We make servo drives and their motors, and sell them to builders of packaging machines, small robots and feed axes. These customers need a compact, low-inertia 400 W AC servo motor with position feedback. It bolts to the driven machine by a standard 80 mm flange. This version has no gearbox and no brake. A longer motor on the same frame may follow.

The flange is 80 mm square, with a 70 h7 pilot 3 mm high and four 6.6 mm holes on a 90 mm circle. The M6 cap screws go in from the motor's side. The shaft is 14 h6 and ends 30 mm in front of the flange face, with a 5 x 5 x 20 key and an M4 hole in its end. Two leads about 0.3 m long, cut from our stock 9 mm and 6 mm cables, end in our usual four-way and nine-way plugs. Leads get damaged, so changing one must need no soldering.

We have presses, casting, moulding, machining, grinding, winding, painting and electronics lines. Suppliers cover forging, sintering, rubber, heat treatment, springs, magnets, bearings and optics.

| Target | Value |
|---|---|
| Rated output | 400 W, 1.27 N m at 3000 rpm |
| Peak torque; top speed | 3.82 N m; 5000 rpm |
| Drive current | 2.6 A rated, 7.8 A peak |
| Drive voltage at rated current | 110 V at 3000 rpm, 175 V at 5000 rpm |
| Shaft load | 245 N radial, 20 mm before the flange face; 98 N axial |
| Rotor inertia | 0.7 kg cm² at most |
| Feedback | 17 bits; angle within a turn known at switch-on |
| Length behind flange face | 125 mm at most |
| Height above shaft axis, without leads | 60 mm at most |
| Mass | 2.4 kg at most |
| Protection | IP65, plugs excepted |
| Winding temperature | 130 °C at most, rated load, 40 °C air, on a 250 x 250 x 6 mm aluminium plate |
| Pull on a lead | 50 N |
| Volume; works cost | 20,000 a year; 60 EUR |

**Design reasoning**

Distances along the shaft run rearward from the flange face.

**What the loads ask**

1. **Shaft and bearings.** The bearing centres lie at 9.5 and 78 mm, a span of 68.5 mm. The 245 N acts 29.5 mm ahead of the front one, so the rear bearing carries 245 x 29.5 / 68.5 = 106 N and the front one 351 N. At the step behind the 14 mm output, 16 mm from the load, bending is 245 x 16 / 269 = 15 N/mm². The notch about doubles it, and C45 steel bears some 250 N/mm² in fatigue, so assembly and sealing set the shaft's sizes.

**A rotor that goes in last**

2. **Assembly from the front.** One choice is to fit the rotor together with the front shield. The magnets would then pull it sideways while two spigots are still being aligned. I bolt both shields to the housing first and guide the rotor in through the front bearing seat. The rotor is 42.4 mm over its wrap and passes a 43 mm shoulder. The bearing must be larger than that shoulder. A 6203, 40 mm outside, fails; a 6204, 47 mm outside, leaves a 2 mm shoulder. Its 20 mm bore also sets the seal track.

3. **Axial location.** The 6204 locates the shaft, between a collar and a snap ring. A turned 6061 carrier holds the lip seal and clamps the outer ring through a picked shim. The rear 6201 slides in its seat, and a wave washer preloads it with 120 N at its fitted height, before bearing play, against 98 N of thrust.

**Torque without inertia**

4. **Rotor size.** Inertia rises with the fourth power of diameter, so a 46 mm rotor of equal length would have 1.44 times that of a 42 mm one. I take 42 mm over the magnets and 27 mm of active length. With a solid core the rotor would have 0.76 kg cm², 0.06 too much. Ten round 5.2 mm windows in each core sheet take out 44 g at a mean radius of 1.37 cm, so 0.044 x 1.37² = 0.08 kg cm², and leave 0.68. Each lies behind the middle of a magnet, where the flux parts to both sides, and the metal beside it carries only an estimated 1.1 T. The pegs that lock the sheets stand between the windows, with at least 1.3 mm of solid metal round them.

5. **Poles and slots.** Twelve slots with eight poles cog every 15°, and strongly. Nine with eight cog finely but pull the rotor sideways. Twelve with ten cog every 6° with balanced pull. Two magnet rows offset by 3° cancel most of what remains.

6. **Magnets.** Each crowned NdFeB magnet weighs 2.9 g and pulls outward with 0.0029 x 0.0195 x 524² = 16 N at 5000 rpm. Glue carries this, and a 0.2 mm glass wrap holds any fragment. It leaves 0.4 mm of air to the 43.2 mm stator bore.

7. **Winding.** Separate teeth would take thicker wire, but they need joining and their bore must be kept round. I keep a one-piece stack and wind it with a 2 mm needle: 60 turns of 0.6 mm wire per tooth, four coils in series per phase, in star. The estimated 1.2 ohm per phase costs 3 x 2.6² x 1.2 = 24 W cold and about 33 W warm. At an estimated 18.7 mV/rpm per phase, the line voltage at 3000 rpm is 0.0187 x 3000 x √3 = 97 V before resistance and inductance; about 107 V with them.

8. **Core sheet.** The stator's field alternates at 250 Hz, so it gets 0.35 mm M270-35A. The rotor's field is nearly steady, and the cost aim gives it the cheaper 0.5 mm M400-50A.

**A body that clears the mounting screws**

9. **Cross-shaped housing.** A square tube would cover the M6 heads, and a round one small enough to clear them has no room for tie screws. A cross with lobes 51 mm wide does both: its chamfered roots pass 5.75 mm from each screw's centre, and the head's radius is 5 mm. An extrusion can be sawn longer for the sister motor, which a cast cup cannot.

10. **Light metal.** Housing, shields and carrier come to about 0.48 kg in aluminium. In iron they would add about 0.8 kg and break the mass limit. The front shield, rear shield and encoder cover are die-cast A380, since their ribs and pockets would cost too much to mill at this volume.

11. **Holding the stator hot.** The stack is shrunk in with 0.08 mm. Aluminium outgrows steel by 12 x 10⁻⁶ per degree, so on 75 mm most of the grip is gone in a hot motor, and all of it after about 90 degrees of warming. The fit therefore only centres. A 2 mm spring pin in a groove takes the torque, 3.82 / 0.0375 = 102 N; it shears at about 1400 N. Epoxy, poured in the housing, bonds the end windings to its bore and carries their heat there.

**Seventeen bits behind a hot motor**

12. **Sensor.** A magnetic sensor is cheaper, but it needs screening from the rotor and its noise eats the lowest bits. A light source and receiver on opposite sides of a disc need two aligned parts. I use a bought reflective glass disc and one chip with its own light. Its 256 lines need 512 steps each for 17 bits, and an absolute track gives the angle at switch-on.

13. **Seating.** A 1:10 taper centres the disc's hub without play, and a dog on a shaft flat clocks it. The gap is 1.4 mm with the hub loose; the chip accepts 1.25 to 2.25 mm. Tightening, the wave washer and heat open it; rearward thrust closes it a little. A moulded PPS body sets the board's height and place.

**Water out, leads changeable**

14. **Seals.** Four O-rings close the carrier, both shields and the cover. Each 1.5 mm cord is squeezed by 0.35 mm. An FKM lip seal runs on the hardened shaft step.

15. **Outlets.** Upright glands would stand too high, so each lead lies flat in a low moulded outlet. One rubber piece seals both the joint and the jacket. A brass collar crimped on the jacket bears on a rib and takes the pull.

16. **Inner connections.** The phase wires plug into a socket on the ring-shaped board that joins the coils. The plug and its wire loop reach into the room beside the rear bearing hub and so add no length. The encoder lead plugs into its board. Earth goes to its own M4 screw in the rear shield.

**Making**

- Housing: extruded, sawn, bored in one chucking, milled, painted.
- Shields and cover: die-cast, with seats, joint faces, holes and pry slots machined. They need draft and about 0.5 mm of stock on machined faces.
- Shaft: turned, milled, hardened at the seal, ground.
- Core sheets: progressive dies that interlock them into packs. Balancing plates: stamped brass.
- Caps, encoder body, outlets and plug shell: injection moulded without slides. The two shell halves are alike, so one mould serves both.
- Rubber seals: compression moulded with a side pin.
- Encoder hub: turned, with a milled dog.
- Bought: bearings, magnets, disc, chip, connectors, lip seal, O-rings, screws.

**Assembly**

1. Line, cap and wind the stator pack; solder on its ring.
2. Fit the pin, heat the housing, insert the stator and pot it.
3. Build, wrap and balance the rotor; fit its bearings.
4. Fit the power outlet and plug in the phases; screw the earth lug to the rear shield.
5. Bolt on both shields with four M4 x 75 screws.
6. Guide in the rotor; fit shim and carrier.
7. Fit encoder body, hub, board and cover; calibrate.

**Check**

| Target | Verdict |
|---|---|
| 1.27 N m, 400 W | To be tested: 1.38 estimated in the gap at 2.6 A less 0.09 drag gives 1.29; weak magnets leave no margin, so the order has to set their least flux |
| 3.82 N m | Missed by about 1%: 3.88 - 0.09 = 3.79 estimated at 7.8 A; by about 2% with weak magnets. The stator teeth must be wider, so that they saturate less at peak current; the width has to be worked out within 175 V at 5000 rpm, and the narrower slots may cost thinner wire and a warmer winding. The model that follows doesn't have the wider teeth, and its release waits for them |
| 5000 rpm; voltages | To be tested: about 107 of 110 V and 174 of 175 V. Magnets 1% stronger add 1.6 V at 5000 rpm, so flux, turns and tooth width have to be settled together |
| Shaft loads | Strength met: 30 of some 250 N/mm² at the shaft's step, 351 N on a front bearing rated at about 13 kN; axial stiffness to be tested |
| Inertia | Met by estimate, 0.68 of 0.7 kg cm²: 0.23 in the core, 0.22 in the magnets, 0.11 in the shaft, 0.06 in the balancing plates and 0.06 in the rest |
| Feedback | 17 bits and absolute angle by design; accuracy to be tested |
| Length | Met, 112.3 of 125 mm |
| Height | Met, 53 of 60 mm, at the power outlet |
| Mass | Met: about 0.5 kg of aluminium, 0.6 in the stator, 0.6 in rotor and bearings and 0.2 in the rest make 1.9; declared 2.1, allowed 2.4 |
| IP65 | To be tested |
| Winding temperature | To be tested; 92 to 106 °C estimated |
| Lead pull | To be tested; 50 N puts about 6 N/mm² on the power outlet's rib, 9 on the encoder outlet's |
| Leads without soldering | Met, but for the power lead the encoder and rear shield come off |
| 20,000 a year | Not shown. The processes suit it, but in 2000 hours a year a motor must leave every 6 minutes; winding and potting times have to be worked out against that |
| 60 EUR | Not costed; cast shields, cheaper rotor sheet and a one-piece stator serve it, but the costing must precede release |
| Flange, shaft end, leads | Met as drawn: pilot 69.99 x 3 mm, four 6.6 mm holes on 90 mm; 14 mm shaft, 30 mm out, with key and M4 hole; leads about 0.3 m with the usual plugs |

Bearing play may cut the preload to 70 to 100 N, so full thrust can shift the rotor by up to about 0.2 mm; the encoder gap absorbs that, since about 1.8 mm in use less 0.2 leaves 1.6. To hold the shaft still, the wave washer must be stronger or shimmed; its force is to be worked out before release. The needle's lane limits the wire and so raises copper loss. There is no temperature sensor, so protection rests on the drive.

design.py (build123d, millimetres) builds the pieces and their assembly, and ends with product, the parts list, where each made piece names the folder of its shop programs. Its other words: bodies: what moves as one, the first standing still; joins: how the copies of a body hold; joints: a tree, each at 0 in the pose drawn; flexible: thin and springy; cables: drawn only; order: each copy with the way it comes from, and how far; show: about six seconds of the product at work; stands: false if it is held, hung or bolted down; mounted: what a wall, door or bench holds; in_place: wound, tied or threaded where it sits; yearly: how many are made in a year; spec: the ratings, loads, sizes and flows of such a product; drives: what moves each axis; tools: tool points with their payload. Part 1 of 2:

FILE: design.py
"""AC servo motor: 400 W, 3000 rpm, 80 mm flange, keyed 14 mm shaft with lip seal, 17-bit optical encoder.

Pieces on the axis are built with z along the shaft, toward the rear, and y up.
A size that ends in _AT is a distance behind the mounting face. Turned outlines are (radius, z).
"""
from math import cos, degrees, hypot, radians, sin, sqrt, tan

from build123d import *


# Standard faces: 80 mm servo flange with pilot 70 h7 and 4 x 6.6 on PCD 90; shaft 14 h6, DIN 6885 key 5 x 5 x 20
FRAME, FLANGE_T, FLANGE_R = 80, 8, 7
PILOT_D, PILOT_H = 69.99, 3
MOUNT_R, MOUNT_D, MOUNT_ANGLE = 45, 6.6, 45
OUTPUT_D, TIP_AT, STEP_AT, STEP_R = 14, -30, -4, 0.8
KEY_W, KEY_L, KEYWAY_DEPTH, KEY_ANGLE = 5, 20, 3, 17
KEYWAY_W = KEY_W - 0.03  # P9: the key sits tight
TIP_THREAD = (4, 15)  # size and depth
AXIS_HEIGHT = FRAME / 2

# Shop sizes
STOCK = 0.5  # left on cast faces that are machined
DRAFT, CORE_DRAFT = 1, 3
PITCH = {2: 0.4, 2.5: 0.45, 3: 0.5, 4: 0.7}
CLEAR = {2: 2.4, 2.5: 2.9, 3: 3.4, 4: 4.5}
CORD, GROOVE_W, GROOVE_DEPTH = 1.5, 2, 1.15  # all O-rings; they go in greased
SPIGOT_L, SPIGOT_PLAY, GROOVE_LAND = 4.5, 0.04, 1

# Body
CROSS_W, CROSS_EDGE_R, CROSS_ROOT, CROSS_ROOT_R = 51, 3.5, 4.5, 4
HOUSING_AT, REAR_AT, COVER_AT, END_AT = 11, 69, 89, 112.3
HOUSING_L, REAR_L, COVER_L = REAR_AT - HOUSING_AT, COVER_AT - REAR_AT, END_AT - COVER_AT
TIE_R, TIE_ANGLE, TIE_POCKET_W, TIE_SEAT_AT = 41.5, 58, 8.8, 4.6
TIE_L, TIE_THREAD = 75, (4, 12)
PRY_FROM, PRY_DEPTH, PRY_L, PRY_R = 17, 1.7, 3.5, 2.2
RAW_BORE_D, REAR_BORE_D = 72, 73
WIRE_SLOT, WIRE_SLOT_AT = (15, 6), 58.7
LABEL = (44, 30, 0.2)

# Seal carrier and bearings
RECESS_D, RECESS_AT, CARRIER_AT, BOSS_D = 64.5, 3.5, 1.5, 49.6
CARRIER_SCREW_R, CARRIER_SCREW_ANGLE, CARRIER_THREAD = 29, 90, (2.5, 7)
CARRIER_RING_D = 50
JOURNAL_D, SEAL_D, SEAL_W, SEAL_FIT = 20, 28, 4, 0.2
FRONT_BEARING, FRONT_BEARING_AT = (JOURNAL_D, 47, 14), 2.5  # 6204, greased, with non-contact seals, locating
BEARING_SHIM = (46.9, 37, 0.2)  # picked in steps of 0.05, so that the seated carrier just nips the outer ring
SHIM_AT = FRONT_BEARING_AT - BEARING_SHIM[2]
REAR_BEARING, REAR_BEARING_AT = (12, 32, 10), 73  # 6201, greased, with non-contact seals, floating
COLLAR_AT, HUB_END_AT = FRONT_BEARING_AT + FRONT_BEARING[2], 18.3
COLLAR_D, SNAP_GROOVE_D, SNAP_T = 26, 19.2, 1.2
WAVE_AT, WAVE_H = REAR_BEARING_AT + REAR_BEARING[2], 2  # fitted; free height 2.8: its 120 N outdo the rated thrust of 98 N
REAR_RIB_ANGLES = (30, 90, 180, 240, 300)  # the phase wires loop in the wide bay after the second
EARTH_R, EARTH_ANGLE, EARTH_Z, EARTH_THREAD, LUG_T, LUG_L = 26.5, REAR_RIB_ANGLES[0], 7, (4, 8), 0.8, 13

# Stator: 12 teeth of 60 turns, four coils in series, star. A phase has 1.2 ohm and 18.7 mV/rpm.
# Warm, the air gap gives 1.38 N m at 2.6 A and 3.88 N m at 7.8 A; iron, seal and bearings take 0.09
TEETH, STACK_L, STACK_AT = 12, 27, 25
STATOR_COUNT, STATOR_SHEET_T = 77, 0.35  # with their insulating coat these sheets fill the stack's length
STATOR_D, SHRINK_FIT, STATOR_BORE_D = 75, 0.08, 43.2  # the fit centres the stack; hot, the pin and the potting take the torque
STATOR_PIN, STATOR_PIN_AT, PIN_WAY = (2, 4), 50, (2.1, 1)  # a spring pin under the power outlet, in a groove along the stack
TOOTH_W, TIP_W, SLOT_IN, SLOT_OUT, SLOT_R, SLOT_FLOOR_R = 5.6, 9, 22.8, 34, 0.5, 14
HALF_PITCH = 180 / TEETH
PEG_R, PEG_D = 35.3, 1.2
LOCK_SHARE, LOCK_FIT = 0.5, 0.02  # pegs sheared through that share of a sheet, by which the dies stack their packs
STATOR_LOCK_R, STATOR_LOCK_D, ROTOR_LOCK_R, ROTOR_LOCK_D = 36.1, 1.2, 15.5, 2
LINER_T, LINER_OUT, LINER_FLAP = 0.25, 1.6, 4.5
# Wire 0.6, 0.66 over its enamel: five plain layers hold 65 turns, and 60 fill 59% of a coil side. The needle is 2 wide.
SADDLE_H, CAP_H, END_TURN_H, NEEDLE_GAP = 2, 5.5, 3.3, 2.3
TAIL, WIRE_D, TAIL_HOLE_D = (28, 1.7), 0.6, 1
RING_AT, RING_T, RING_D, RING_BORE_D = STACK_AT + STACK_L + CAP_H, 1.2, 71, 39
# JST VH socket on the connection ring; its pins, cropped, stand in the lane between two coils
PHASE_R, PHASE_ANGLE, PHASE_PITCH, PHASE_PIN, PHASE_PIN_OUT, PHASE_HOLE_D = 26.6, 135, 3.96, 1.14, 1, 1.7
PHASE_W, PHASE_BASE_H, PHASE_PLUG_H = 11.8, 3.2, 16.5
POTTING_AT, POTTING_PLAY = 19, 0.04  # poured in the housing, under vacuum

# Rotor: 10 poles in two rows, offset by half a cogging period
POLES, ROW_OFFSET = 10, 3
ROTOR_COUNT, ROTOR_SHEET_T = 54, 0.5
CORE_D, CORE_SEAT_D, CORE_BORE_D = 36, 19.93, 20
WINDOW_R, WINDOW_D = 13.6, 5.2  # they take 0.08 kg cm2 out of the core; the sheets' pegs stand between them
TAB_W, TAB_H = 3, 1.2  # half the offset from a pole: the second of the two like packs is turned over
MAGNET_T, MAGNET_EDGE_T, MAGNET_ARC, WRAP_T = 3, 1.8, 32.5, 0.2
PLATE_D, PLATE_T, PLATE_HOLE_D = 38, 2, 2.5

# Encoder: a reflective glass disc with 256 lines and an absolute track, read to 17 bits by a chip with its own LED.
# The chip bears 0.5 off its place and a gap of 1.25 to 2.25; its gain, phase and eccentricity are calibrated on the motor
STUB_AT, STUB_D, STUB_TAPER, STUB_END_AT, STUB_THREAD = 89.5, 9, 1 / 10, 94.5, (3, 7)  # the taper centres the hub without play
HUB_AT, HUB_D, HUB_L, HUB_FLANGE_D, HUB_SEAT_Z = 90, 13, 7, 18, 5
FLAT_X, FLAT_AT, DOG_L, DOG_PLAY = 4.65, 87, 2.5, 0.05  # the hub's dog lies on a flat of the shaft, in line with the keyways
DISC = (26, 11.6, 1)  # centred on its hub by its tracks, within 0.005, before the glue is cured
OPTICS_R, ARRAY, OPTICS_GAP = 10.7, (5, 5, 0.9), 1.4  # hub loose on its taper; screw, wave washer and heat open the gap to 1.8
BOARD_AT, BOARD_D, BOARD_BORE_D, BOARD_T = HUB_AT + HUB_SEAT_Z + DISC[2] + OPTICS_GAP + ARRAY[2], 51, 8, 1.6
BODY_D, BODY_H, BODY_WALL, BODY_PILOT_D = 41.6, BOARD_AT - COVER_AT, 1.6, 18
BODY_PIN_R, BODY_PIN_ANGLES, BODY_PIN_D, BODY_PIN_HOLE_D = 21.5, (30, 240), 1.9, 2  # two pins place the board, a third clocks the body
BODY_PIN_L, BODY_PIN_DEPTH = 2, 3
BOARD_SCREW_R, BOARD_SCREW_ANGLE, BOARD_HOLE_D, BOARD_THREAD = 22, 60, 2.7, (2.5, 6)
SOCKET, SOCKET_X, SOCKET_Y = (7, 5.35, 3.3), 2.4, 15.3  # Molex Pico-Clasp, five ways, side entry

# Encoder cover
COVER_D, COVER_BORE_D, COVER_WALL, COVER_FLANGE_D, COVER_FLANGE_T = 62, 58, 2, 68, 3.5
COVER_SCREW_ANGLE, COVER_EAR_W, COVER_THREAD = 90 - TIE_ANGLE, 6.4, (3, 7.5)
TOWER_TOP, TOWER_L, TOWER_HOLE_D, TOWER_THREAD = 36, 14.6, 8, (2, 5.2)
NOTCH_W, NOTCH_H = 6, 1.2  # two pry notches under the flange

# Outlets, each built on its seat with z up and y toward the rear
OUTLET_W = 22
GASKET_T, GASKET_GAP, BUSH_WALL = 1, 0.8, 0.85
# Each jacket passes the outlet's arch, a rubber horseshoe and a rib; behind the rib a collar is crimped on it and takes the pull.
# The horseshoe's wall is 2 and is squeezed to 1.5 all round
GROMMET_WALL, GROMMET_GRIP, GROMMET_OVER, GROMMET_L, GROMMET_FLARE = 1.5, 0.6, 0.2, 2.2, 5
SEAT_L, RIB_T, ARCH_GRIP = 3.4, 1, 0.4
CRIMP_L, CRIMP_WALL, CRIMP_GRIP = 2.5, 0.8, 0.8  # a grip is how far a bore is under the jacket's size
POWER_AT, POWER_FRONT, POWER_BACK, POWER_H, POWER_WALL = 54.5, -12, 8.8, 13, 2
POWER_SCREWS, POWER_SEAT_Z, POWER_POCKET_W = [(-7.5, 0), (7.5, 0)], 8.4, 6.6
POWER_CABLE_D, POWER_CABLE_Z, CORE_WIRE_D = 9, 5.6, 2
POWER_SEAL_Y, POWER_JACKET_END = -10.2, -2
SIGNAL_AT, SIGNAL_L, SIGNAL_H, SIGNAL_WALL, SIGNAL_BEVEL = 96.3, 14, 12, 1.6, (5.5, 4.5)
SIGNAL_SCREWS, SIGNAL_SEAT_Z = [(-7.8, -4.6), (7.8, 4.6)], 9.5
SIGNAL_CABLE_D, SIGNAL_CABLE_Y, SIGNAL_CABLE_Z = 6, -0.6, 4.8
SIGNAL_HOLE, SIGNAL_SEAL_X, SIGNAL_JACKET_END, SIGNAL_WIRE_D = (-3.6, 1.8), 5.4, -2.2, 0.8

# Plugs, each built along x from its wire end: Mini-Fit Jr. 2 x 2 and Mini-Universal Mate-N-Lok 3 x 3
WAY_PITCH = 4.2
SHELL_L, SHELL_W, SHELL_REAR_H, SHELL_FRONT_H, SHELL_SLOPE = 19.2, 19, 6.5, 8.8, (7.6, 14)
SHELL_SCREW_X, SHELL_SCREW_Y, SHELL_SEAT_Z, SHELL_NUT_Z = 3.9, 6.2, 3.5, 4.5
SHELL_MOUTH_W, SHELL_GRIP = 8, 0.5  # the clamp's bore under the sleeve's size
SIGNAL_PLUG_X, SIGNAL_PLUG_W, SIGNAL_RIM_W, SIGNAL_RIM_T = 16, 13.4, 15, 1.5
SIGNAL_SLEEVE_D, POWER_SLEEVE_L = 7.5, 23


def polar(radius, angle):
    return radius * cos(radians(angle)), radius * sin(radians(angle))


def circle_of(radius, count, start=0):
    return [polar(radius, start + 360 * k / count) for k in range(count)]


def turned_by(point, angle):
    c, s = polar(1, angle)
    return (point[0] * c - point[1] * s, point[0] * s + point[1] * c, *point[2:])


MOUNT_HOLES = circle_of(MOUNT_R, 4, MOUNT_ANGLE)
TIE_HOLES = circle_of(TIE_R, 4, TIE_ANGLE)
COVER_HOLES = circle_of(TIE_R, 4, COVER_SCREW_ANGLE)
CARRIER_HOLES = circle_of(CARRIER_SCREW_R, 3, CARRIER_SCREW_ANGLE)
BOARD_HOLES = circle_of(BOARD_SCREW_R, 3, BOARD_SCREW_ANGLE)
TOOTH_ANGLES = [360 * k / TEETH for k in range(TEETH)]
TAIL_HOLES = [[turned_by((TAIL[0], side * TAIL[1]), a) for side in (-1, 1)] for a in TOOTH_ANGLES]
PHASE_PINS = {name: PHASE_R + k * PHASE_PITCH for k, name in enumerate("UVW", -1)}
STATOR_LOCKS = circle_of(STATOR_LOCK_R, TEETH // 2, HALF_PITCH)
ROTOR_LOCKS = circle_of(ROTOR_LOCK_R, POLES, 180 / POLES)
BODY_PINS = [polar(BODY_PIN_R, angle) for angle in BODY_PIN_ANGLES]
EARTH_HOLE = polar(EARTH_R, EARTH_ANGLE)
COVER_NOTCHES = circle_of(COVER_FLANGE_D / 2, 2)
HOUSING_SEAT = Plane((0, FRAME / 2, POWER_AT - HOUSING_AT), x_dir=(-1, 0, 0), z_dir=(0, 1, 0))
TOWER_SEAT = Plane((0, TOWER_TOP, SIGNAL_AT - COVER_AT), x_dir=(-1, 0, 0), z_dir=(0, 1, 0))


def outline(corners):
    """A face through (x, y) corners; a third number rounds that corner."""
    with BuildSketch() as sketch:
        Polygon(*[c[:2] for c in corners], align=None)
        for x, y, radius in (c for c in corners if len(c) == 3):
            fillet(sketch.vertices().sort_by_distance((x, y, 0))[0], radius)
    return sketch.sketch


def upright(corners):
    """The same in the x-z plane: a half section to revolve, or a side view to extrude."""
    return Plane.XZ * outline(corners)


def oblong(x0, x1, y0, y1, radius=0):
    return [(x, y, radius) if radius else (x, y) for x, y in ((x0, y0), (x1, y0), (x1, y1), (x0, y1))]


def drill_depth(size, depth):
    """To the point of the tap drill, under a thread of that depth."""
    return depth + 2.5 * PITCH[size] + 0.18 * (size - PITCH[size])


def tapped_hole(size, depth):
    """A blind thread from z = 0 downward, with its drilled run-out."""
    core, point = (size - PITCH[size]) / 2, drill_depth(size, depth)
    with BuildPart() as hole:
        revolve(upright([(0, 0), (size / 2, 0), (size / 2, -depth), (core, -depth), (core, 0.36 * core - point), (0, -point)]), Axis.Z)
    return hole.part


def drilled_hole(size, depth):
    """A blind hole from z = 0 down to the drill's point."""
    with BuildPart() as hole:
        revolve(upright([(0, 0), (size / 2, 0), (size / 2, 0.18 * size - depth), (0, -depth)]), Axis.Z)
    return hole.part


def spigot(bore, face, way):
    """A spigot for that bore, from its chamfered tip to its shoulder and out over the joint face."""
    r, tip = (bore - SPIGOT_PLAY) / 2, face + way * SPIGOT_L
    return [(r - 0.4, tip), (r, tip - way * 0.5), (r, face), (48, face)]


def spigot_groove(bore, face, way):
    """Root radius and flanks of the spigot's O-ring groove."""
    return (bore / 2 - GROOVE_DEPTH, *sorted((face + way * GROOVE_LAND, face + way * (GROOVE_LAND + GROOVE_W))))


def spigot_waste(bore, face, way):
    """What the lathe takes off round a spigot."""
    line, (root, z0, z1) = spigot(bore, face, way), spigot_groove(bore, face, way)
    with BuildPart() as waste:
        revolve(upright([*line, (line[-1][0], line[0][1])]), Axis.Z)
        revolve(upright(oblong(root, bore / 2, z0, z1)), Axis.Z)
    return waste.part


FRONT_SPIGOT = (STATOR_D, HOUSING_AT, 1)
REAR_SPIGOT = (REAR_BORE_D, 0, -1)
COVER_SPIGOT = (COVER_BORE_D, REAR_L, 1)
CROSS = [turned_by(corner, angle) for angle in (0, 90, 180, 270) for corner in
         ((FRAME / 2, CROSS_W / 2, CROSS_EDGE_R), (CROSS_W / 2 + CROSS_ROOT, CROSS_W / 2, CROSS_ROOT_R),
          (CROSS_W / 2, CROSS_W / 2 + CROSS_ROOT, CROSS_ROOT_R), (CROSS_W / 2, FRAME / 2, CROSS_EDGE_R))]

# ---------------------------------------------------------------- shields, housing, covers

FRONT_SEAT_R, REAR_SEAT_R = FRONT_BEARING[1] / 2, REAR_BEARING[1] / 2
ROTOR_WAY_R = 21.5  # the rotor passes the bearing shoulder
FRONT_FACE = [(PILOT_D / 2 - 0.4, -PILOT_H), (PILOT_D / 2, 0.4 - PILOT_H), (PILOT_D / 2, 0), (55, 0)]
FRONT_BORE = [(RECESS_D / 2 + 0.3, -PILOT_H), (RECESS_D / 2, 0.3 - PILOT_H), (RECESS_D / 2, RECESS_AT),
              (FRONT_SEAT_R + 0.3, RECESS_AT), (FRONT_SEAT_R, RECESS_AT + 0.5), (FRONT_SEAT_R, COLLAR_AT),
              (ROTOR_WAY_R, COLLAR_AT), (ROTOR_WAY_R, HUB_END_AT + 1)]


def lobe_cores(face, depth, inner, start, screw_angle):
    """Cored pockets in the cross's eight lobes: a narrow one beside each screw, a wide one in each lobe without"""
    with BuildPart() as pair:
        for steep in (False, True):
            reach = 17.5 if steep == (screw_angle > 45) else 23.4
            for z, inset in ((face, 0), (face + depth, abs(depth) * tan(radians(2 * DRAFT)))):
                wall, near, far = FRAME / 2 - 1.8 - inset, start + inset, reach - inset
                corners = [(wall, near, 0.4), (wall, far, 1), (sqrt((inner + inset) ** 2 - far ** 2), far, 0.8), (sqrt((inner + inset) ** 2 - near ** 2), near, 0.4)]
                with BuildSketch(Plane.XY.offset(z)):
                    add(outline([(y, x, r) if steep else (x, y, r) for x, y, r in corners]))
            loft(ruled=True)
    with BuildPart() as cores, PolarLocations(0, 4):
        add(pair.part)
    return cores.part


def front_shield_cores():
    return lobe_cores(HOUSING_AT + STOCK, -8.5, 38.7, 13, TIE_ANGLE)


def front_shield_casting():
    web, rim, rib_top, nose = 6.5, 34.2, 14, -PILOT_H - STOCK
    tip = HOUSING_AT + SPIGOT_L
    with BuildPart() as casting:
        with BuildSketch(Plane.XY.offset(FLANGE_T)):
            RectangleRounded(FRAME, FRAME, FLANGE_R)
        extrude(amount=-FLANGE_T - STOCK, taper=DRAFT)
        extrude(Plane.XY.offset(FLANGE_T) * outline(CROSS), HOUSING_AT + STOCK - FLANGE_T, taper=DRAFT)
        Hole(rim + 0.6)
        # pilot, web, bearing hub and spigot
        revolve(upright([
            (RECESS_D / 2 - 0.35, nose), (PILOT_D / 2 + 0.4, nose), (PILOT_D / 2 + 0.6, -STOCK, 0.8), (PILOT_D / 2 + 2, -STOCK),
            (STATOR_D / 2 + 0.6, HOUSING_AT), (STATOR_D / 2 + 0.4, tip), (rim + 0.5, tip), (rim, web, 1.5), (FRONT_SEAT_R + 4, web, 1.5),
            (FRONT_SEAT_R + 3.4, HUB_END_AT), (ROTOR_WAY_R - 0.4, HUB_END_AT), (ROTOR_WAY_R - 0.6, COLLAR_AT - STOCK),
            (FRONT_SEAT_R - 0.85, COLLAR_AT - STOCK, 0.8), (FRONT_SEAT_R - 0.3, RECESS_AT - STOCK),
            (RECESS_D / 2 - 0.75, RECESS_AT - STOCK, 0.8)]), Axis.Z)
        with BuildSketch(Plane.XY.offset(web - 1)):  # six ribs; the wide ones take the carrier screws
            with PolarLocations(30.7, 3, CARRIER_SCREW_ANGLE):
                Rectangle(10, 5.8)
            with PolarLocations(30.7, 3, CARRIER_SCREW_ANGLE + 60):
                Rectangle(10, 3.2)
        extrude(amount=rib_top - web + 1, taper=CORE_DRAFT)
        fillet(casting.edges(Select.NEW), 0.8)
        add(front_shield_cores(), mode=Mode.SUBTRACT)
        with BuildSketch(Plane.XY.offset(-STOCK)):  # tie screw pockets, open to the edges
            with PolarLocations(0, 4), Locations((TIE_HOLES[0][0], TIE_HOLES[0][1] + 5)):
                SlotCenterToCenter(10, TIE_POCKET_W, rotation=90)
        pockets = extrude(amount=TIE_SEAT_AT + STOCK, taper=CORE_DRAFT, mode=Mode.PRIVATE)
        add([pocket.fillet(0.5, pocket.edges().group_by(Axis.Z)[-1]) for pocket in pockets.solids()], mode=Mode.SUBTRACT)
        with BuildSketch(Plane.XY.offset(-STOCK)), Locations(MOUNT_HOLES):
            Circle(MOUNT_D / 2 - 0.3)
        extrude(amount=FLANGE_T + STOCK, taper=CORE_DRAFT, mode=Mode.SUBTRACT)
        with BuildSketch(Plane.XY.offset(TIE_SEAT_AT)), Locations(TIE_HOLES):
            Circle(CLEAR[4] / 2 - 0.3)
        extrude(amount=HOUSING_AT + STOCK - TIE_SEAT_AT, taper=CORE_DRAFT, mode=Mode.SUBTRACT)
    return casting.part


def make_front_shield():
    with BuildPart() as shield:
        add(front_shield_casting())
        revolve(upright([(0, -5), (FRONT_FACE[-1][0], -5), *FRONT_FACE[::-1], *FRONT_BORE, (0, FRONT_BORE[-1][1])]), Axis.Z, mode=Mode.SUBTRACT)
        add(spigot_waste(*FRONT_SPIGOT), mode=Mode.SUBTRACT)
        with BuildSketch(Plane.XY.offset(RECESS_AT)):  # O-ring groove under the carrier
            Circle((CARRIER_RING_D + CORD + GROOVE_W) / 2)
            Circle((CARRIER_RING_D + CORD - GROOVE_W) / 2, mode=Mode.SUBTRACT)
        extrude(amount=GROOVE_DEPTH, mode=Mode.SUBTRACT)
        with Locations(MOUNT_HOLES):
            Hole(MOUNT_D / 2)
        with Locations(TIE_HOLES):
            Hole(CLEAR[4] / 2)
        with Locations([(x, y, RECESS_AT) for x, y in CARRIER_HOLES]):
            add(tapped_hole(*CARRIER_THREAD), rotation=(180, 0, 0), mode=Mode.SUBTRACT)
    return shield.part


CARRIER_R = (RECESS_D - 0.3) / 2
CARRIER_FRONT = [(BOSS_D / 2 - 0.3, -PILOT_H), (BOSS_D / 2, 0.3 - PILOT_H), (BOSS_D / 2, CARRIER_AT), (CARRIER_R, CARRIER_AT)]
CARRIER_RIM = [(CARRIER_R - 0.3, RECESS_AT), (CARRIER_R, RECESS_AT - 0.3)]
CARRIER_SEAT = [(SEAL_D / 2 + 0.3, -PILOT_H), (SEAL_D / 2, 0.6 - PILOT_H), (SEAL_D / 2, SEAL_W - PILOT_H), (SEAL_D / 2 - 1.5, SEAL_W - PILOT_H)]
# The back centres on the bearing's outer ring and clamps it through the shim
CARRIER_BACK = [(FRONT_SEAT_R + 0.3, RECESS_AT), (FRONT_SEAT_R, RECESS_AT - 0.3), (FRONT_SEAT_R, SHIM_AT),
                (FRONT_SEAT_R - 2.9, SHIM_AT), (FRONT_SEAT_R - 3.2, FRONT_BEARING_AT - 0.5), (CARRIER_SEAT[-1][0], FRONT_BEARING_AT - 0.5)]


def make_seal_carrier():
    with BuildPart() as carrier:
        revolve(upright([*CARRIER_FRONT, *CARRIER_RIM[::-1], *CARRIER_BACK, *CARRIER_SEAT[::-1]]), Axis.Z)
        with Locations(CARRIER_HOLES):
            Hole(CLEAR[2.5] / 2)
    return carrier.part


STATOR_STOP_Z = STACK_AT + STACK_L - HOUSING_AT
HOUSING_BORE = [(STATOR_D / 2 + 0.4, 0), (STATOR_D / 2, 0.9), (STATOR_D / 2, STATOR_STOP_Z), (REAR_BORE_D / 2, STATOR_STOP_Z)]
HOUSING_MOUTH = [(REAR_BORE_D / 2 + 0.4, HOUSING_L), (REAR_BORE_D / 2, HOUSING_L - 0.9)]


def make_housing():
    with BuildPart() as housing:
        extrude(outline(CROSS), HOUSING_L)
        revolve(upright([(0, 0), *HOUSING_BORE, *HOUSING_MOUTH[::-1], (0, HOUSING_L)]), Axis.Z, mode=Mode.SUBTRACT)
        with Locations(TIE_HOLES):
            Hole(CLEAR[4] / 2)
        with BuildSketch(HOUSING_SEAT):  # wire slot, two M2.5 threads and the stator pin's hole under the outlet
            with Locations((0, WIRE_SLOT_AT - POWER_AT)):
                SlotOverall(*WIRE_SLOT)
            with Locations(POWER_SCREWS):
                Circle(2.5 / 2)
            with Locations((0, STATOR_PIN_AT - POWER_AT)):
                Circle(STATOR_PIN[0] / 2)
        extrude(amount=-6, mode=Mode.SUBTRACT)
    return housing.part


REAR_HUB_Z, REAR_WEB_Z = REAR_BEARING_AT - REAR_AT - 1, WAVE_AT + WAVE_H - REAR_AT
REAR_BORE = [(REAR_SEAT_R + 0.5, REAR_HUB_Z), (REAR_SEAT_R, REAR_HUB_Z + 0.8), (REAR_SEAT_R, REAR_WEB_Z),
             (BODY_PILOT_D / 2, REAR_WEB_Z), (BODY_PILOT_D / 2, REAR_L + 1.5)]
ENCODER_SEAT = [(25.8, REAR_L + SPIGOT_L), (25.5, REAR_L + SPIGOT_L - 0.3), (25.5, REAR_L),
                (BODY_PILOT_D / 2 + 0.4, REAR_L), (BODY_PILOT_D / 2 - 0.4, REAR_L - 0.8)]


def rear_shield_cores():
    """What the die's front half cores out of the joint face: lobe pockets, and leads for the tap drill"""
    with BuildPart() as cores:
        add(lobe_cores(-STOCK, 9.5, 37.9, 10.5, TIE_ANGLE))
        with BuildSketch(Plane.XY.offset(-STOCK)), Locations(TIE_HOLES):
            Circle(1.55)
        extrude(amount=9.5, taper=2 * DRAFT)
    return cores.part


def rear_shield_casting():
    rim, back, tip = 33.8, REAR_L + STOCK, REAR_L + SPIGOT_L
    with BuildPart() as casting:
        extrude(Plane.XY.offset(-STOCK) * outline(CROSS), REAR_L + 2 * STOCK, taper=DRAFT)
        Hole(rim + 1)
        # both spigots, web and bearing hub
        revolve(upright([
            (rim, -SPIGOT_L), (REAR_BORE_D / 2 + 0.4, -SPIGOT_L), (REAR_BORE_D / 2 + 0.6, -STOCK), (REAR_BORE_D / 2, back),
            (COVER_BORE_D / 2 + 0.6, back, 0.8), (COVER_BORE_D / 2 + 0.4, tip), (25.1, tip), (24.8, back, 0.8),
            (BODY_PILOT_D / 2 - 0.7, back), (BODY_PILOT_D / 2 - 0.35, REAR_WEB_Z - STOCK), (REAR_SEAT_R - 0.85, REAR_WEB_Z - STOCK, 0.8),
            (REAR_SEAT_R - 0.3, REAR_HUB_Z), (REAR_SEAT_R + 3.4, REAR_HUB_Z), (REAR_SEAT_R + 4, REAR_WEB_Z, 1.5),
            (rim - 0.8, REAR_WEB_Z, 1.5)]), Axis.Z)
        root = Plane.XY.offset(REAR_WEB_Z + 1)
        with BuildSketch(root):  # ribs, and bosses for the encoder screws
            with Locations([Rot(0, 0, angle) * Pos(26.5, 0) for angle in REAR_RIB_ANGLES]):
                Rectangle(16, 3.4)
        extrude(amount=-8, taper=CORE_DRAFT)
        fillet(casting.edges(Select.NEW), 0.8)
        with BuildSketch(root), PolarLocations(BOARD_SCREW_R - 1, 3, BOARD_SCREW_ANGLE):
            SlotCenterToCenter(2, 6.6)
        extrude(amount=-8.5, taper=CORE_DRAFT)
        with BuildSketch(root), Locations(EARTH_HOLE):  # earth boss
            Circle(4.7)
        extrude(amount=EARTH_Z - REAR_WEB_Z - 1, taper=CORE_DRAFT)
        add(rear_shield_cores(), mode=Mode.SUBTRACT)
        add(lobe_cores(back, -5, 37, 9, COVER_SCREW_ANGLE), mode=Mode.SUBTRACT)
    return casting.part


def make_rear_shield():
    with BuildPart() as shield:
        add(rear_shield_casting())
        add(spigot_waste(*REAR_SPIGOT), mode=Mode.SUBTRACT)
        add(spigot_waste(*COVER_SPIGOT), mode=Mode.SUBTRACT)
        for bore in (REAR_BORE, ENCODER_SEAT):
            revolve(upright([(0, bore[0][1]), *bore, (0, bore[-1][1])]), Axis.Z, mode=Mode.SUBTRACT)
        with BuildSketch(), PolarLocations(0, 4):  # pry slots
            add(outline(oblong(PRY_FROM, FRAME / 2, FRAME / 2 - PRY_DEPTH, FRAME / 2 + 5, PRY_R)))
        extrude(amount=PRY_L, mode=Mode.SUBTRACT)
        with Locations(TIE_HOLES):
            add(tapped_hole(*TIE_THREAD), rotation=(180, 0, 0), mode=Mode.SUBTRACT)
        with Locations((*EARTH_HOLE, EARTH_Z)):
            add(tapped_hole(*EARTH_THREAD), rotation=(180, 0, 0), mode=Mode.SUBTRACT)
        with Locations([(x, y, REAR_L) for x, y in COVER_HOLES]):
            add(tapped_hole(*COVER_THREAD), mode=Mode.SUBTRACT)
        with Locations([(x, y, REAR_L) for x, y in BOARD_HOLES]):
            add(tapped_hole(*BOARD_THREAD), mode=Mode.SUBTRACT)
        with Locations((*BODY_PINS[0], REAR_L)):
            add(drilled_hole(BODY_PIN_HOLE_D, BODY_PIN_DEPTH), mode=Mode.SUBTRACT)
    return shield.part


COVER_BORE = [(COVER_BORE_D / 2 + 0.4, 0), (COVER_BORE_D / 2, 0.9), (COVER_BORE_D / 2, SPIGOT_L + 0.3), (COVER_BORE_D / 2 - 1, SPIGOT_L + 1.3)]


def encoder_cover_casting():
    inside = COVER_BORE_D / 2 - 0.3
    with BuildPart() as casting:
        with BuildSketch(Plane.XY.offset(-STOCK)) as flange:
            Circle(COVER_FLANGE_D / 2)
            with PolarLocations(TIE_R / 2, 4, COVER_SCREW_ANGLE):
                SlotCenterToCenter(TIE_R, COVER_EAR_W)
            fillet([v for v in flange.vertices() if hypot(v.X, v.Y) < COVER_FLANGE_D / 2 + 0.1 and abs(v.Y) > 1], 4)
        extrude(amount=COVER_FLANGE_T + STOCK, taper=2 * DRAFT)
        revolve(upright([(0, 0), (COVER_D / 2 + 2, 0), (COVER_D / 2 + 2, COVER_FLANGE_T), (COVER_D / 2, COVER_FLANGE_T, 1.5),
                         (COVER_D / 2 - 0.7, COVER_L, 3), (0, COVER_L)]), Axis.Z)  # cup
        extrude(Plane.XY.offset(-STOCK) * outline(oblong(-OUTLET_W / 2 - 0.3, OUTLET_W / 2 + 0.3, 25, TOWER_TOP + 0.7)),
                TOWER_L + STOCK, taper=DRAFT)
        revolve(upright([(0, -STOCK), (inside, -STOCK), (inside - 0.8, COVER_L - COVER_WALL, 1.5), (0, COVER_L - COVER_WALL)]),
                Axis.Z, mode=Mode.SUBTRACT)
        add(tower_core(), mode=Mode.SUBTRACT)
    return casting.part


def tower_core():
    """The wire way from the outlet into the cup"""
    with BuildPart() as way:
        with BuildSketch(TOWER_SEAT.offset(1)), Locations(SIGNAL_HOLE):
            Circle(TOWER_HOLE_D / 2)
        extrude(amount=-11, taper=2 * DRAFT)
    return way.part


def make_encoder_cover():
    with BuildPart() as cover:
        add(encoder_cover_casting())
        revolve(upright([(0, -1), (48, -1), (48, 0), *COVER_BORE, (0, COVER_BORE[-1][1])]), Axis.Z, mode=Mode.SUBTRACT)
        with BuildSketch(TOWER_SEAT):
            Rectangle(OUTLET_W + 2, 2 * TOWER_L)
        extrude(amount=2, mode=Mode.SUBTRACT)
        with Locations(COVER_HOLES):
            Hole(CLEAR[3] / 2)
        with BuildSketch(), Locations(COVER_NOTCHES):
            Circle(NOTCH_W / 2)
        extrude(amount=NOTCH_H, mode=Mode.SUBTRACT)
        with Locations(TOWER_SEAT), Locations(SIGNAL_SCREWS):
            add(tapped_hole(*TOWER_THREAD), mode=Mode.SUBTRACT)
    return cover.part


def make_rating_label():
    with BuildPart() as label:
        with BuildSketch():
            RectangleRounded(*LABEL[:2], 2)
        extrude(amount=LABEL[2])
    return label.part


# ---------------------------------------------------------------- rotor

PLATE_AT, SEAT_END_AT = STACK_AT - PLATE_T, STACK_AT + STACK_L + PLATE_T + 1.5
BEARING_FIT = 0.01  # k5
SHAFT_GROOVES = [(SNAP_GROOVE_D / 2, FRONT_BEARING_AT - SNAP_T - 0.05, FRONT_BEARING_AT),  # snap ring and two grinding reliefs
                 (JOURNAL_D / 2 - 0.25, COLLAR_AT - 1.5, COLLAR_AT),
                 (REAR_BEARING[0] / 2 - 0.25, REAR_BEARING_AT, REAR_BEARING_AT + 1.5)]


def shaft_front(grind=0):
    """From the tip to the collar, with that much left on the ground diameters."""
    output, journal = OUTPUT_D / 2 + grind, (JOURNAL_D + BEARING_FIT) / 2 + grind
    return [(OUTPUT_D / 2 - 0.5, TIP_AT), (output, TIP_AT + 0.5 + grind), (output, STEP_AT, STEP_R), (JOURNAL_D / 2 - 0.3, STEP_AT),
            (journal, STEP_AT + 0.6 + 2 * grind), (journal, COLLAR_AT), (COLLAR_D / 2, COLLAR_AT)]


def taper_r(at):
    return (STUB_D - STUB_TAPER * (at - STUB_AT)) / 2


def shaft_rear(grind=0):
    """From the encoder's taper to the collar"""
    journal, seat, end = (REAR_BEARING[0] + BEARING_FIT) / 2 + grind, CORE_SEAT_D / 2, STUB_END_AT
    return [(taper_r(end) - 0.4, end), (taper_r(end - 0.4) + grind, end - 0.4 - grind), (STUB_D / 2 + grind, STUB_AT),
            (5.5, STUB_AT), (5.5, WAVE_AT + 1), (journal, WAVE_AT - 2 * grind),
            (journal, REAR_BEARING_AT), (8, REAR_BEARING_AT), (8, SEAT_END_AT), (seat - 0.4, SEAT_END_AT), (seat, SEAT_END_AT - 1),
            (seat, PLATE_AT), (COLLAR_D / 2, PLATE_AT)]


KEY_SEAT = Plane((OUTPUT_D / 2 - KEYWAY_DEPTH, 0, TIP_AT), x_dir=(0, 0, 1), z_dir=(1, 0, 0))
TAB_WAY_W, TAB_WAY_R, TAB_WAY_AT = TAB_W + 0.05, CORE_BORE_D / 2 - TAB_H - 0.15, PLATE_AT + 1.8  # keyway for the core's tabs
TAB_LEAD_W, TAB_LEAD_L = 0.6, 1.5  # its mouth is flared


def make_shaft():
    with BuildPart() as shaft:
        revolve(upright([(0, TIP_AT), *shaft_front(), *shaft_rear()[::-1], (0, STUB_END_AT)]), Axis.Z)
        for root, z0, z1 in SHAFT_GROOVES:
            revolve(upright(oblong(root, root + 1, z0, z1)), Axis.Z, mode=Mode.SUBTRACT)
        with BuildSketch(KEY_SEAT):
            SlotOverall(2 * KEY_L, KEYWAY_W)
        extrude(amount=KEY_W, mode=Mode.SUBTRACT)
        with BuildSketch(Plane.YZ.offset(TAB_WAY_R)):
            SlotCenterPoint((0, (TAB_WAY_AT + SEAT_END_AT) / 2 + 1), (0, TAB_WAY_AT), TAB_WAY_W)
            half, mouth = TAB_WAY_W / 2, TAB_WAY_W / 2 + TAB_LEAD_W
            Polygon((-half, SEAT_END_AT - TAB_LEAD_L), (half, SEAT_END_AT - TAB_LEAD_L), (mouth, SEAT_END_AT), (-mouth, SEAT_END_AT), align=None)
        extrude(amount=TAB_W, mode=Mode.SUBTRACT)
        extrude(upright(oblong(FLAT_X, STUB_D, FLAT_AT, HUB_AT)), STUB_D, both=True, mode=Mode.SUBTRACT)
        with Locations((0, 0, TIP_AT)):
            add(tapped_hole(*TIP_THREAD), rotation=(180, 0, 0), mode=Mode.SUBTRACT)
        with Locations((0, 0, STUB_END_AT)):
            add(tapped_hole(*STUB_THREAD), mode=Mode.SUBTRACT)
    return shaft.part


NIB_W, NIB_H = 1, 0.6  # they space the magnets


def interlocked(blank, thickness, places, diameter):
    """A sheet with half-sheared locks: a pit above, and a peg below that is tight in the next sheet's pit."""
    with BuildPart() as sheet:
        extrude(blank, thickness)
        for z, size, mode in ((thickness, diameter, Mode.SUBTRACT), (0, diameter + LOCK_FIT, Mode.ADD)):
            with BuildSketch(Plane.XY.offset(z)), Locations(places):
                Circle(size / 2)
            extrude(amount=-LOCK_SHARE * thickness, mode=mode)
    return sheet.part


def make_rotor_lamination():
    with BuildSketch() as blank:
        Circle(CORE_D / 2)
        with PolarLocations(CORE_D / 2, POLES, 180 / POLES):
            RectangleRounded(2 * NIB_H, NIB_W, 0.25)
        Circle(CORE_BORE_D / 2, mode=Mode.SUBTRACT)
        with PolarLocations(CORE_BORE_D / 2, 1, ROW_OFFSET / 2):
            RectangleRounded(2 * TAB_H, TAB_W, 0.3)
        with PolarLocations(WINDOW_R, POLES):  # behind each magnet's middle, where the core carries little flux
            Circle(WINDOW_D / 2, mode=Mode.SUBTRACT)
    return interlocked(blank.sketch, ROTOR_SHEET_T, ROTOR_LOCKS, ROTOR_LOCK_D)


def plain_ring(outside, bore, length):
    with BuildPart() as ring:
        with BuildSketch():
            Circle(outside / 2)
            Circle(bore / 2, mode=Mode.SUBTRACT)
        extrude(amount=length)
    return ring.part


def make_balancing_plate():
    with BuildPart() as plate:
        add(plain_ring(PLATE_D, CORE_BORE_D, PLATE_T))
        with Locations(ROTOR_LOCKS):  # for the pegs of the pack's last sheet
            Hole(PLATE_HOLE_D / 2)
    return plate.part


def make_magnet():
    r, half = CORE_D / 2, MAGNET_ARC / 2
    with BuildPart() as magnet:
        with BuildSketch():
            with BuildLine():
                seat = ThreePointArc(polar(r, -half), (r, 0), polar(r, half))
                crown = ThreePointArc(polar(r + MAGNET_EDGE_T, -half), (r + MAGNET_T, 0), polar(r + MAGNET_EDGE_T, half))
                Line(seat @ 0, crown @ 0)
                Line(seat @ 1, crown @ 1)
            make_face()
        extrude(amount=STACK_L / 2)
    return magnet.part


def make_magnet_wrap():
    return plain_ring(CORE_D + 2 * (MAGNET_T + WRAP_T), CORE_D + 2 * MAGNET_T, STACK_L)


def make_key():
    with BuildPart() as key:
        with BuildSketch():
            SlotOverall(2 * KEY_L, KEY_W)
            split(bisect_by=Plane.YZ)
        extrude(amount=KEY_W)
        chamfer(key.edges().group_by(Axis.Z)[-1], 0.2)
    return key.part


# ---------------------------------------------------------------- stator

def coil_half_width(x):
    return x * tan(radians(HALF_PITCH)) - NEEDLE_GAP / 2


def slot_wall(start, inset=0):
    """Corners of the slot between the first two teeth: from those given at one tooth's tip round to the other's."""
    bottom = SLOT_OUT - inset
    side = [*start, (SLOT_IN + inset, TOOTH_W / 2 + inset, SLOT_R - inset), (bottom, TOOTH_W / 2 + inset, SLOT_R - inset)]
    middle = (bottom, bottom * tan(radians(HALF_PITCH)), SLOT_FLOOR_R - inset)
    return [*side, middle, *[turned_by((x, -y, *r), 2 * HALF_PITCH) for x, y, *r in side[::-1]]]


TOOTH_TIP = (SLOT_IN, TIP_W / 2)
SLOT = slot_wall([(STATOR_BORE_D / 2 - 1, TIP_W / 2 - 0.5), TOOTH_TIP])


def make_stator_lamination():
    with BuildSketch() as blank:
        Circle((STATOR_D + SHRINK_FIT) / 2)
        Circle(STATOR_BORE_D / 2, mode=Mode.SUBTRACT)
        with PolarLocations(0, TEETH):
            add(outline(SLOT), mode=Mode.SUBTRACT)
        with PolarLocations(PEG_R, TEETH):
            Circle(PEG_D / 2, mode=Mode.SUBTRACT)
        with Locations((0, STATOR_D / 2)):
            RectangleRounded(PIN_WAY[0], 2 * PIN_WAY[1], 0.25, mode=Mode.SUBTRACT)
    return interlocked(blank.sketch, STATOR_SHEET_T, STATOR_LOCKS, STATOR_LOCK_D)


def make_slot_liner():
    """Its two flaps stand out of the slot's mouth for winding, and are then tucked in over the coils."""
    outer, inner = (slot_wall([(x, coil_half_width(x) + LINER_T - inset) for x in (SLOT_IN + LINER_FLAP, SLOT_IN + inset)], inset)
                    for inset in (0, LINER_T))
    with BuildPart() as liner:
        extrude(outline([*outer, *inner[::-1]]), STACK_L + 2 * LINER_OUT, dir=(0, 0, 1))
    return liner.part


def make_tooth_cap():
    with BuildPart() as cap:
        extrude(outline(oblong(SLOT_IN - 0.5, SLOT_OUT + 0.5, -TOOTH_W / 2, TOOTH_W / 2)), SADDLE_H)
        fillet(cap.edges().filter_by(Axis.X).group_by(Axis.Z)[-1], 0.8)
        extrude(outline(oblong(SLOT_IN - 1.1, SLOT_IN, -TIP_W / 2, TIP_W / 2)), CAP_H, taper=DRAFT)  # cheeks keep the end turns
        extrude(outline(oblong(SLOT_OUT, SLOT_OUT + 1.4, -7.6, 7.6)), CAP_H, taper=DRAFT)
        extrude(outline(oblong(SLOT_OUT + 0.5, PEG_R + 0.9, -2, 2)), SADDLE_H)
        with BuildSketch(), Locations((PEG_R, 0)):
            Circle(PEG_D / 2 - 0.05)
        extrude(amount=-1.5, taper=DRAFT)
    return cap.part


def coil_envelope():
    with BuildPart() as envelope:
        for x in (SLOT_IN + SLOT_R, SLOT_OUT - SLOT_R):
            with BuildSketch(Plane.YZ.offset(x)):
                RectangleRounded(2 * coil_half_width(x), STACK_L + 2 * (SADDLE_H + END_TURN_H), END_TURN_H)
        loft(ruled=True)
        with BuildSketch(Plane.XY.offset(STACK_L / 2)), Locations(TAIL_HOLES[0]):  # start and finish, up through the connection ring
            Circle(WIRE_D / 2)
        extrude(amount=CAP_H + RING_T + 0.6)
    return envelope.part


def make_coil():
    with BuildPart() as coil:
        add(coil_envelope())
        with BuildSketch(Plane.YZ):
            RectangleRounded(TOOTH_W + 2 * LINER_T, STACK_L + 2 * SADDLE_H, SADDLE_H - LINER_OUT)
        extrude(amount=SLOT_OUT, mode=Mode.SUBTRACT)
    return coil.part


def make_potting():
    """It bonds both ends of the winding to the housing's bore, and carries their heat there."""
    with BuildPart() as potting:
        for bore, z0, z1 in ((STATOR_D, POTTING_AT - STACK_AT, 0), (REAR_BORE_D, STACK_L, STACK_L + CAP_H)):
            revolve(upright(oblong(STATOR_BORE_D / 2, (bore - POTTING_PLAY) / 2, z0, z1)), Axis.Z)
        with BuildSketch(Plane.XY.offset(-CAP_H)), PolarLocations(0, TEETH):  # the inner cheeks lie on the mandrel
            add(outline(oblong(STATOR_BORE_D / 2 - 1, SLOT_IN - 0.5, 0.2 - TIP_W / 2, TIP_W / 2 - 0.2)))
        extrude(amount=STACK_L + 2 * CAP_H, mode=Mode.SUBTRACT)
        with BuildSketch(Plane.XY.offset(-LINER_OUT)), PolarLocations(0, TEETH):
            add(outline(slot_wall([TOOTH_TIP])))
        extrude(amount=STACK_L + 2 * LINER_OUT, mode=Mode.SUBTRACT)
        with BuildSketch(Plane.XY.offset(-SADDLE_H)), PolarLocations(28, TEETH, HALF_PITCH):  # a web between each two coils
            Rectangle(12.6, NEEDLE_GAP - 2 * LINER_T - 0.1)
        extrude(amount=STACK_L + 2 * SADDLE_H)
        with BuildSketch(), Locations(STATOR_LOCKS):
            Circle((STATOR_LOCK_D + LOCK_FIT) / 2)
        extrude(amount=-LOCK_SHARE * STATOR_SHEET_T, mode=Mode.SUBTRACT)
        with BuildSketch(Plane.XY.offset(STACK_L + CAP_H)), Locations([Rot(0, 0, PHASE_ANGLE) * Pos(r, 0) for r in PHASE_PINS.values()]):
            Rectangle(PHASE_PIN, PHASE_PIN)
        extrude(amount=-PHASE_PIN_OUT, mode=Mode.SUBTRACT)
        cap = make_tooth_cap()
        for room in (Pos(0, 0, STACK_L / 2) * coil_envelope(), Pos(0, 0, STACK_L) * cap, Rot(180, 0, 0) * cap):
            with PolarLocations(0, TEETH):
                add(room, mode=Mode.SUBTRACT)
    return potting.part


def make_connection_ring():
    with BuildPart() as ring:
        add(plain_ring(RING_D, RING_BORE_D, RING_T))
        with Locations([hole for pair in TAIL_HOLES for hole in pair]):
            Hole(TAIL_HOLE_D / 2)
        with Locations([polar(r, PHASE_ANGLE) for r in PHASE_PINS.values()]):
            Hole(PHASE_HOLE_D / 2)
    return ring.part


def make_phase_socket():
    """The wall beside the pins keys the plug and takes its latch."""
    with BuildPart() as socket:
        extrude(outline(oblong(-PHASE_W / 2, PHASE_W / 2, -4.8, 2)), PHASE_BASE_H)
        wall = [(1.9, 0), (3.2, 0), (3.2, 7), (3.7, 7), (3.7, 7.6), (3, 9.4), (1.9, 9.4)]
        extrude(Plane.YZ * outline(wall), 4.7, both=True)
        with BuildSketch(Plane.XY.offset(-RING_T - PHASE_PIN_OUT)), GridLocations(PHASE_PITCH, 0, 3, 1):
            Rectangle(PHASE_PIN, PHASE_PIN)
        extrude(amount=RING_T + PHASE_PIN_OUT + 10.9)
    return socket.part

def make_phase_plug():
    with BuildPart() as plug:
        extrude(Pos(0, 0, PHASE_BASE_H) * outline(oblong(-PHASE_W / 2, PHASE_W / 2, -4.3, 1.8)), PHASE_PLUG_H - PHASE_BASE_H)
        latch = [(1, 12.6), (3.9, 12.6), (3.9, 6.95), (3.25, 6.95), (3.25, 6.4), (3.9, 5.2), (4.8, 5.2), (4.8, PHASE_PLUG_H), (3.9, PHASE_PLUG_H), (3.9, 13.6), (1, 13.6)]
        extrude(Plane.YZ * outline(latch), 2.5, both=True)
        with BuildSketch(), GridLocations(PHASE_PITCH, 0, 3, 1):
            Rectangle(PHASE_PIN + 0.06, PHASE_PIN + 0.06)
        extrude(amount=PHASE_PLUG_H, mode=Mode.SUBTRACT)
        with BuildSketch(Plane.XY.offset(PHASE_PLUG_H)), GridLocations(PHASE_PITCH, 0, 3, 1):
            Circle(CORE_WIRE_D / 2 + 0.1)
        extrude(amount=-4, mode=Mode.SUBTRACT)
    return plug.part


# ---------------------------------------------------------------- encoder

DISC_SEAT_R = DISC[1] / 2 - 0.05
HUB_BACK = [(DISC_SEAT_R - 0.3, HUB_L), (DISC_SEAT_R, HUB_L - 0.3), (DISC_SEAT_R, HUB_SEAT_Z), (HUB_FLANGE_D / 2, HUB_SEAT_Z)]
HUB_FRONT = [(HUB_D / 2 - 0.3, -DOG_L), (HUB_D / 2, 0.3 - DOG_L), (HUB_D / 2, HUB_SEAT_Z - 1.2), (HUB_FLANGE_D / 2, HUB_SEAT_Z - 1.2)]
HUB_FLOOR_Z = STUB_END_AT - HUB_AT + 0.5  # clear of the shaft's end, so that the screw draws the taper tight
HUB_BORE = [*[(taper_r(HUB_AT + z), z) for z in (-DOG_L, HUB_FLOOR_Z)], (CLEAR[3] / 2, HUB_FLOOR_Z)]


def make_encoder_hub():
    with BuildPart() as hub:
        revolve(upright([*HUB_FRONT, *HUB_BACK[::-1], (CLEAR[3] / 2, HUB_L), *HUB_BORE[::-1]]), Axis.Z)
        extrude(outline(oblong(-HUB_D, FLAT_X + DOG_PLAY, -HUB_D, HUB_D)), -DOG_L, mode=Mode.SUBTRACT)  # leaves the dog
    return hub.part


def make_code_disc():
    return plain_ring(*DISC)


def make_encoder_body():
    pilot = BODY_PILOT_D / 2 - 0.05
    with BuildPart() as body:
        with BuildSketch():
            Circle(BODY_D / 2)
            with PolarLocations(BOARD_SCREW_R - 2, 3, BOARD_SCREW_ANGLE):
                SlotCenterToCenter(4, 6)
            with Locations([Rot(0, 0, angle) * Pos(BODY_PIN_R - 1, 0) for angle in BODY_PIN_ANGLES]):
                SlotCenterToCenter(2, 3)
        extrude(amount=BODY_H, taper=DRAFT)
        with BuildSketch(Plane.XY.offset(BODY_H)):
            Circle(BODY_D / 2 - BODY_WALL)
        extrude(amount=BODY_WALL - BODY_H, taper=DRAFT, mode=Mode.SUBTRACT)
        r = BODY_PIN_D / 2
        pin = revolve(upright([(0, 0), (r, 0), (r, BODY_PIN_L - 0.4), (r - 0.3, BODY_PIN_L), (0, BODY_PIN_L)]), Axis.Z, mode=Mode.PRIVATE)
        with Locations([(x, y, BODY_H) for x, y in BODY_PINS]):
            add(pin)
        with Locations(BODY_PINS[0]):
            add(pin, rotation=(180, 0, 0))
        revolve(upright([(0, 0), (pilot, 0), (pilot, -1.6), (pilot - 0.4, -2), (0, -2)]), Axis.Z)
        with BuildSketch(Plane.XY.offset(BODY_WALL)):
            Circle(HUB_D / 2 + 1)
        extrude(amount=-4, taper=DRAFT, mode=Mode.SUBTRACT)
        with BuildSketch(Plane.XY.offset(BODY_H)), Locations(BOARD_HOLES):
            Circle(CLEAR[2.5] / 2)
        extrude(amount=-BODY_H, taper=0.6, mode=Mode.SUBTRACT)
    return body.part


def make_encoder_board():
    with BuildPart() as board:
        add(plain_ring(BOARD_D, BOARD_BORE_D, BOARD_T))
        with Locations(BOARD_HOLES):
            Hole(BOARD_HOLE_D / 2)
        with Locations(BODY_PINS):
            Hole(BODY_PIN_HOLE_D / 2)
    return board.part


def make_photodiode_array():
    with BuildPart() as array:
        with BuildSketch():
            Rectangle(*ARRAY[:2])
        extrude(amount=ARRAY[2])
    return array.part


BOARD_PLUG_L = 6
BOARD_PLUG = [(-2.6, 0.5), (2.6, 0.5), (2.6, 1.6), (3, 1.6), (3, 2.4), (-3, 2.4), (-3, 1.6), (-2.6, 1.6)]


def make_board_socket():
    with BuildPart() as socket:
        extrude(outline(oblong(-SOCKET[0] / 2, SOCKET[0] / 2, -1, SOCKET[1] - 1)), SOCKET[2])
        extrude(upright(BOARD_PLUG), -BOARD_PLUG_L, mode=Mode.SUBTRACT)
    return socket.part


def make_board_plug():
    with BuildPart() as plug:
        extrude(upright([(x * 1.005, z) for x, z in BOARD_PLUG]), -BOARD_PLUG_L)
        extrude(Pos(0, 0, 0.3) * outline(oblong(-3, 3, BOARD_PLUG_L - 1, BOARD_PLUG_L)), SOCKET[2] - 0.4)
    return plug.part


# ---------------------------------------------------------------- outlets and plugs

def cable_arch(diameter, height, flare=1.3 * DRAFT, foot=-1):
    """An outline that is round above the cable and flares down to its foot."""
    x, rise = polar(diameter / 2, flare)
    spread = x + (height + rise - foot) * tan(radians(flare))
    with BuildSketch() as arch:
        with BuildLine():
            ThreePointArc((x, height + rise), (0, height + diameter / 2), (-x, height + rise))
            Polyline((-x, height + rise), (-spread, foot), (spread, foot), (x, height + rise))
        make_face()
    return arch.sketch


def horseshoe(cable_d, height, length, over=0, foot=-1):
    """The seal round a cable that runs along y, or its seat; from y = 0 over that length."""
    diameter = cable_d + 2 * (GROMMET_WALL + over)
    with BuildPart() as shoe:
        extrude(Plane.XZ * cable_arch(diameter, height, GROMMET_FLARE, foot), length + 1, both=True)
        extrude(outline(oblong(-diameter, diameter, 0, length)), height + diameter, taper=DRAFT, mode=Mode.INTERSECT)
    return shoe.part


def crimp_collar(cable_d):
    return plain_ring(cable_d - CRIMP_GRIP + 2 * CRIMP_WALL, cable_d - CRIMP_GRIP, CRIMP_L)


POWER_SEAL = Pos(0, POWER_SEAL_Y)
SIGNAL_SEAL = Pos(SIGNAL_SEAL_X, SIGNAL_CABLE_Y) * Rot(0, 0, 90)
RIB_END, CRIMP_FROM = SEAT_L + RIB_T, SEAT_L + RIB_T + 0.2  # inward from the seal's outer face


def power_plan(inset, radius):
    return outline(oblong(inset - OUTLET_W / 2, OUTLET_W / 2 - inset, POWER_FRONT + inset, POWER_BACK - inset, radius))


def power_outlet_room():
    """The hollow under the power outlet"""
    roof = POWER_H - POWER_WALL + 0.2
    with BuildPart() as room:
        half, rib = OUTLET_W / 2 - POWER_WALL, POWER_SEAL_Y + RIB_END
        extrude(outline(oblong(-half, half, rib, POWER_BACK - POWER_WALL, 0.6)), roof, taper=DRAFT)
        with BuildSketch(Plane.XY.offset(roof)):  # round the pockets
            add(outline(oblong(POWER_SCREWS[1][0] - POWER_POCKET_W / 2 - 1.3, OUTLET_W, POWER_FRONT, POWER_POCKET_W / 2 + 1.3, 4.5)))
            mirror(about=Plane.YZ)
        extrude(amount=POWER_SEAT_Z - 1.6 - roof, taper=DRAFT, mode=Mode.SUBTRACT)
        with BuildSketch(Plane.XY.offset(roof)), PolarLocations(POWER_SCREWS[1][0] + 3, 2):  # screw bosses
            SlotCenterToCenter(6, 5.6)
        extrude(amount=-roof, taper=DRAFT, mode=Mode.SUBTRACT)
        for diameter, end in ((POWER_CABLE_D + 1.3, POWER_SEAL_Y + CRIMP_FROM + CRIMP_L), (POWER_CABLE_D + 0.2, POWER_JACKET_END)):  # collar and jacket
            extrude(Plane.XZ.offset(-rib - 0.2) * cable_arch(diameter, POWER_CABLE_Z, foot=0), end - rib, dir=(0, 1, 0))
        add(POWER_SEAL * horseshoe(POWER_CABLE_D, POWER_CABLE_Z, SEAT_L))
        extrude(power_plan(0.9, 0.4), GASKET_GAP)
        extrude(Plane.XZ * cable_arch(POWER_CABLE_D - ARCH_GRIP, POWER_CABLE_Z), 1 - POWER_FRONT, dir=(0, -1, 0))
    return room.part


def make_power_outlet():
    with BuildPart() as outlet:
        extrude(power_plan(0, 1), POWER_H, taper=2 * DRAFT)
        fillet(outlet.edges().group_by(Axis.Z)[-1], 0.4)
        with BuildSketch(Plane.XY.offset(POWER_H)), PolarLocations(POWER_SCREWS[1][0] + 3, 2):
            SlotCenterToCenter(6, POWER_POCKET_W)
        extrude(amount=POWER_SEAT_Z - POWER_H, taper=DRAFT, mode=Mode.SUBTRACT)
        add(power_outlet_room(), mode=Mode.SUBTRACT)
        with BuildSketch(), Locations(POWER_SCREWS):
            Circle(CLEAR[2.5] / 2 + 0.1)
        extrude(amount=POWER_SEAT_Z, taper=DRAFT, mode=Mode.SUBTRACT)
    return outlet.part


def make_power_grommet():
    """Gasket and cable grommet in one"""
    r = (POWER_CABLE_D - GROMMET_GRIP) / 2
    with BuildPart() as grommet:
        with BuildSketch():
            add(power_plan(1, 0.4))
            with Locations(POWER_SCREWS):
                Circle(1.3, mode=Mode.SUBTRACT)
            with Locations((0, STATOR_PIN_AT - POWER_AT)):  # room for the collar and the stator pin
                RectangleRounded(5, CRIMP_L + 1, 0.6, mode=Mode.SUBTRACT)
        extrude(amount=GASKET_T)
        for inset, mode in ((0.1, Mode.ADD), (0.1 + 2 * BUSH_WALL, Mode.SUBTRACT)):  # lines the housing's slot
            with BuildSketch(Plane.XY.offset(GASKET_T)), Locations((0, WIRE_SLOT_AT - POWER_AT)):
                SlotOverall(WIRE_SLOT[0] - inset, WIRE_SLOT[1] - inset)
            extrude(amount=(REAR_BORE_D - FRAME) / 2 - GASKET_T, mode=mode)
        add(POWER_SEAL * horseshoe(POWER_CABLE_D, POWER_CABLE_Z, GROMMET_L, GROMMET_OVER, 0))
        extrude(outline(oblong(-r, r, POWER_FRONT + 0.1, POWER_SEAL_Y + RIB_END)), 3)  # cradles the jacket under arch and rib
        with BuildSketch(Plane.XZ), Locations((0, POWER_CABLE_Z)):
            Circle(r)
        extrude(amount=-POWER_FRONT, mode=Mode.SUBTRACT)
    return grommet.part


def signal_plan():
    x, y = OUTLET_W / 2, SIGNAL_L / 2
    return outline([(-x, -y, 0.8), (x - SIGNAL_BEVEL[0], -y, 0.8), (x, SIGNAL_BEVEL[1] - y, 0.8), (x, y, 0.8), (-x, y, 0.8)])
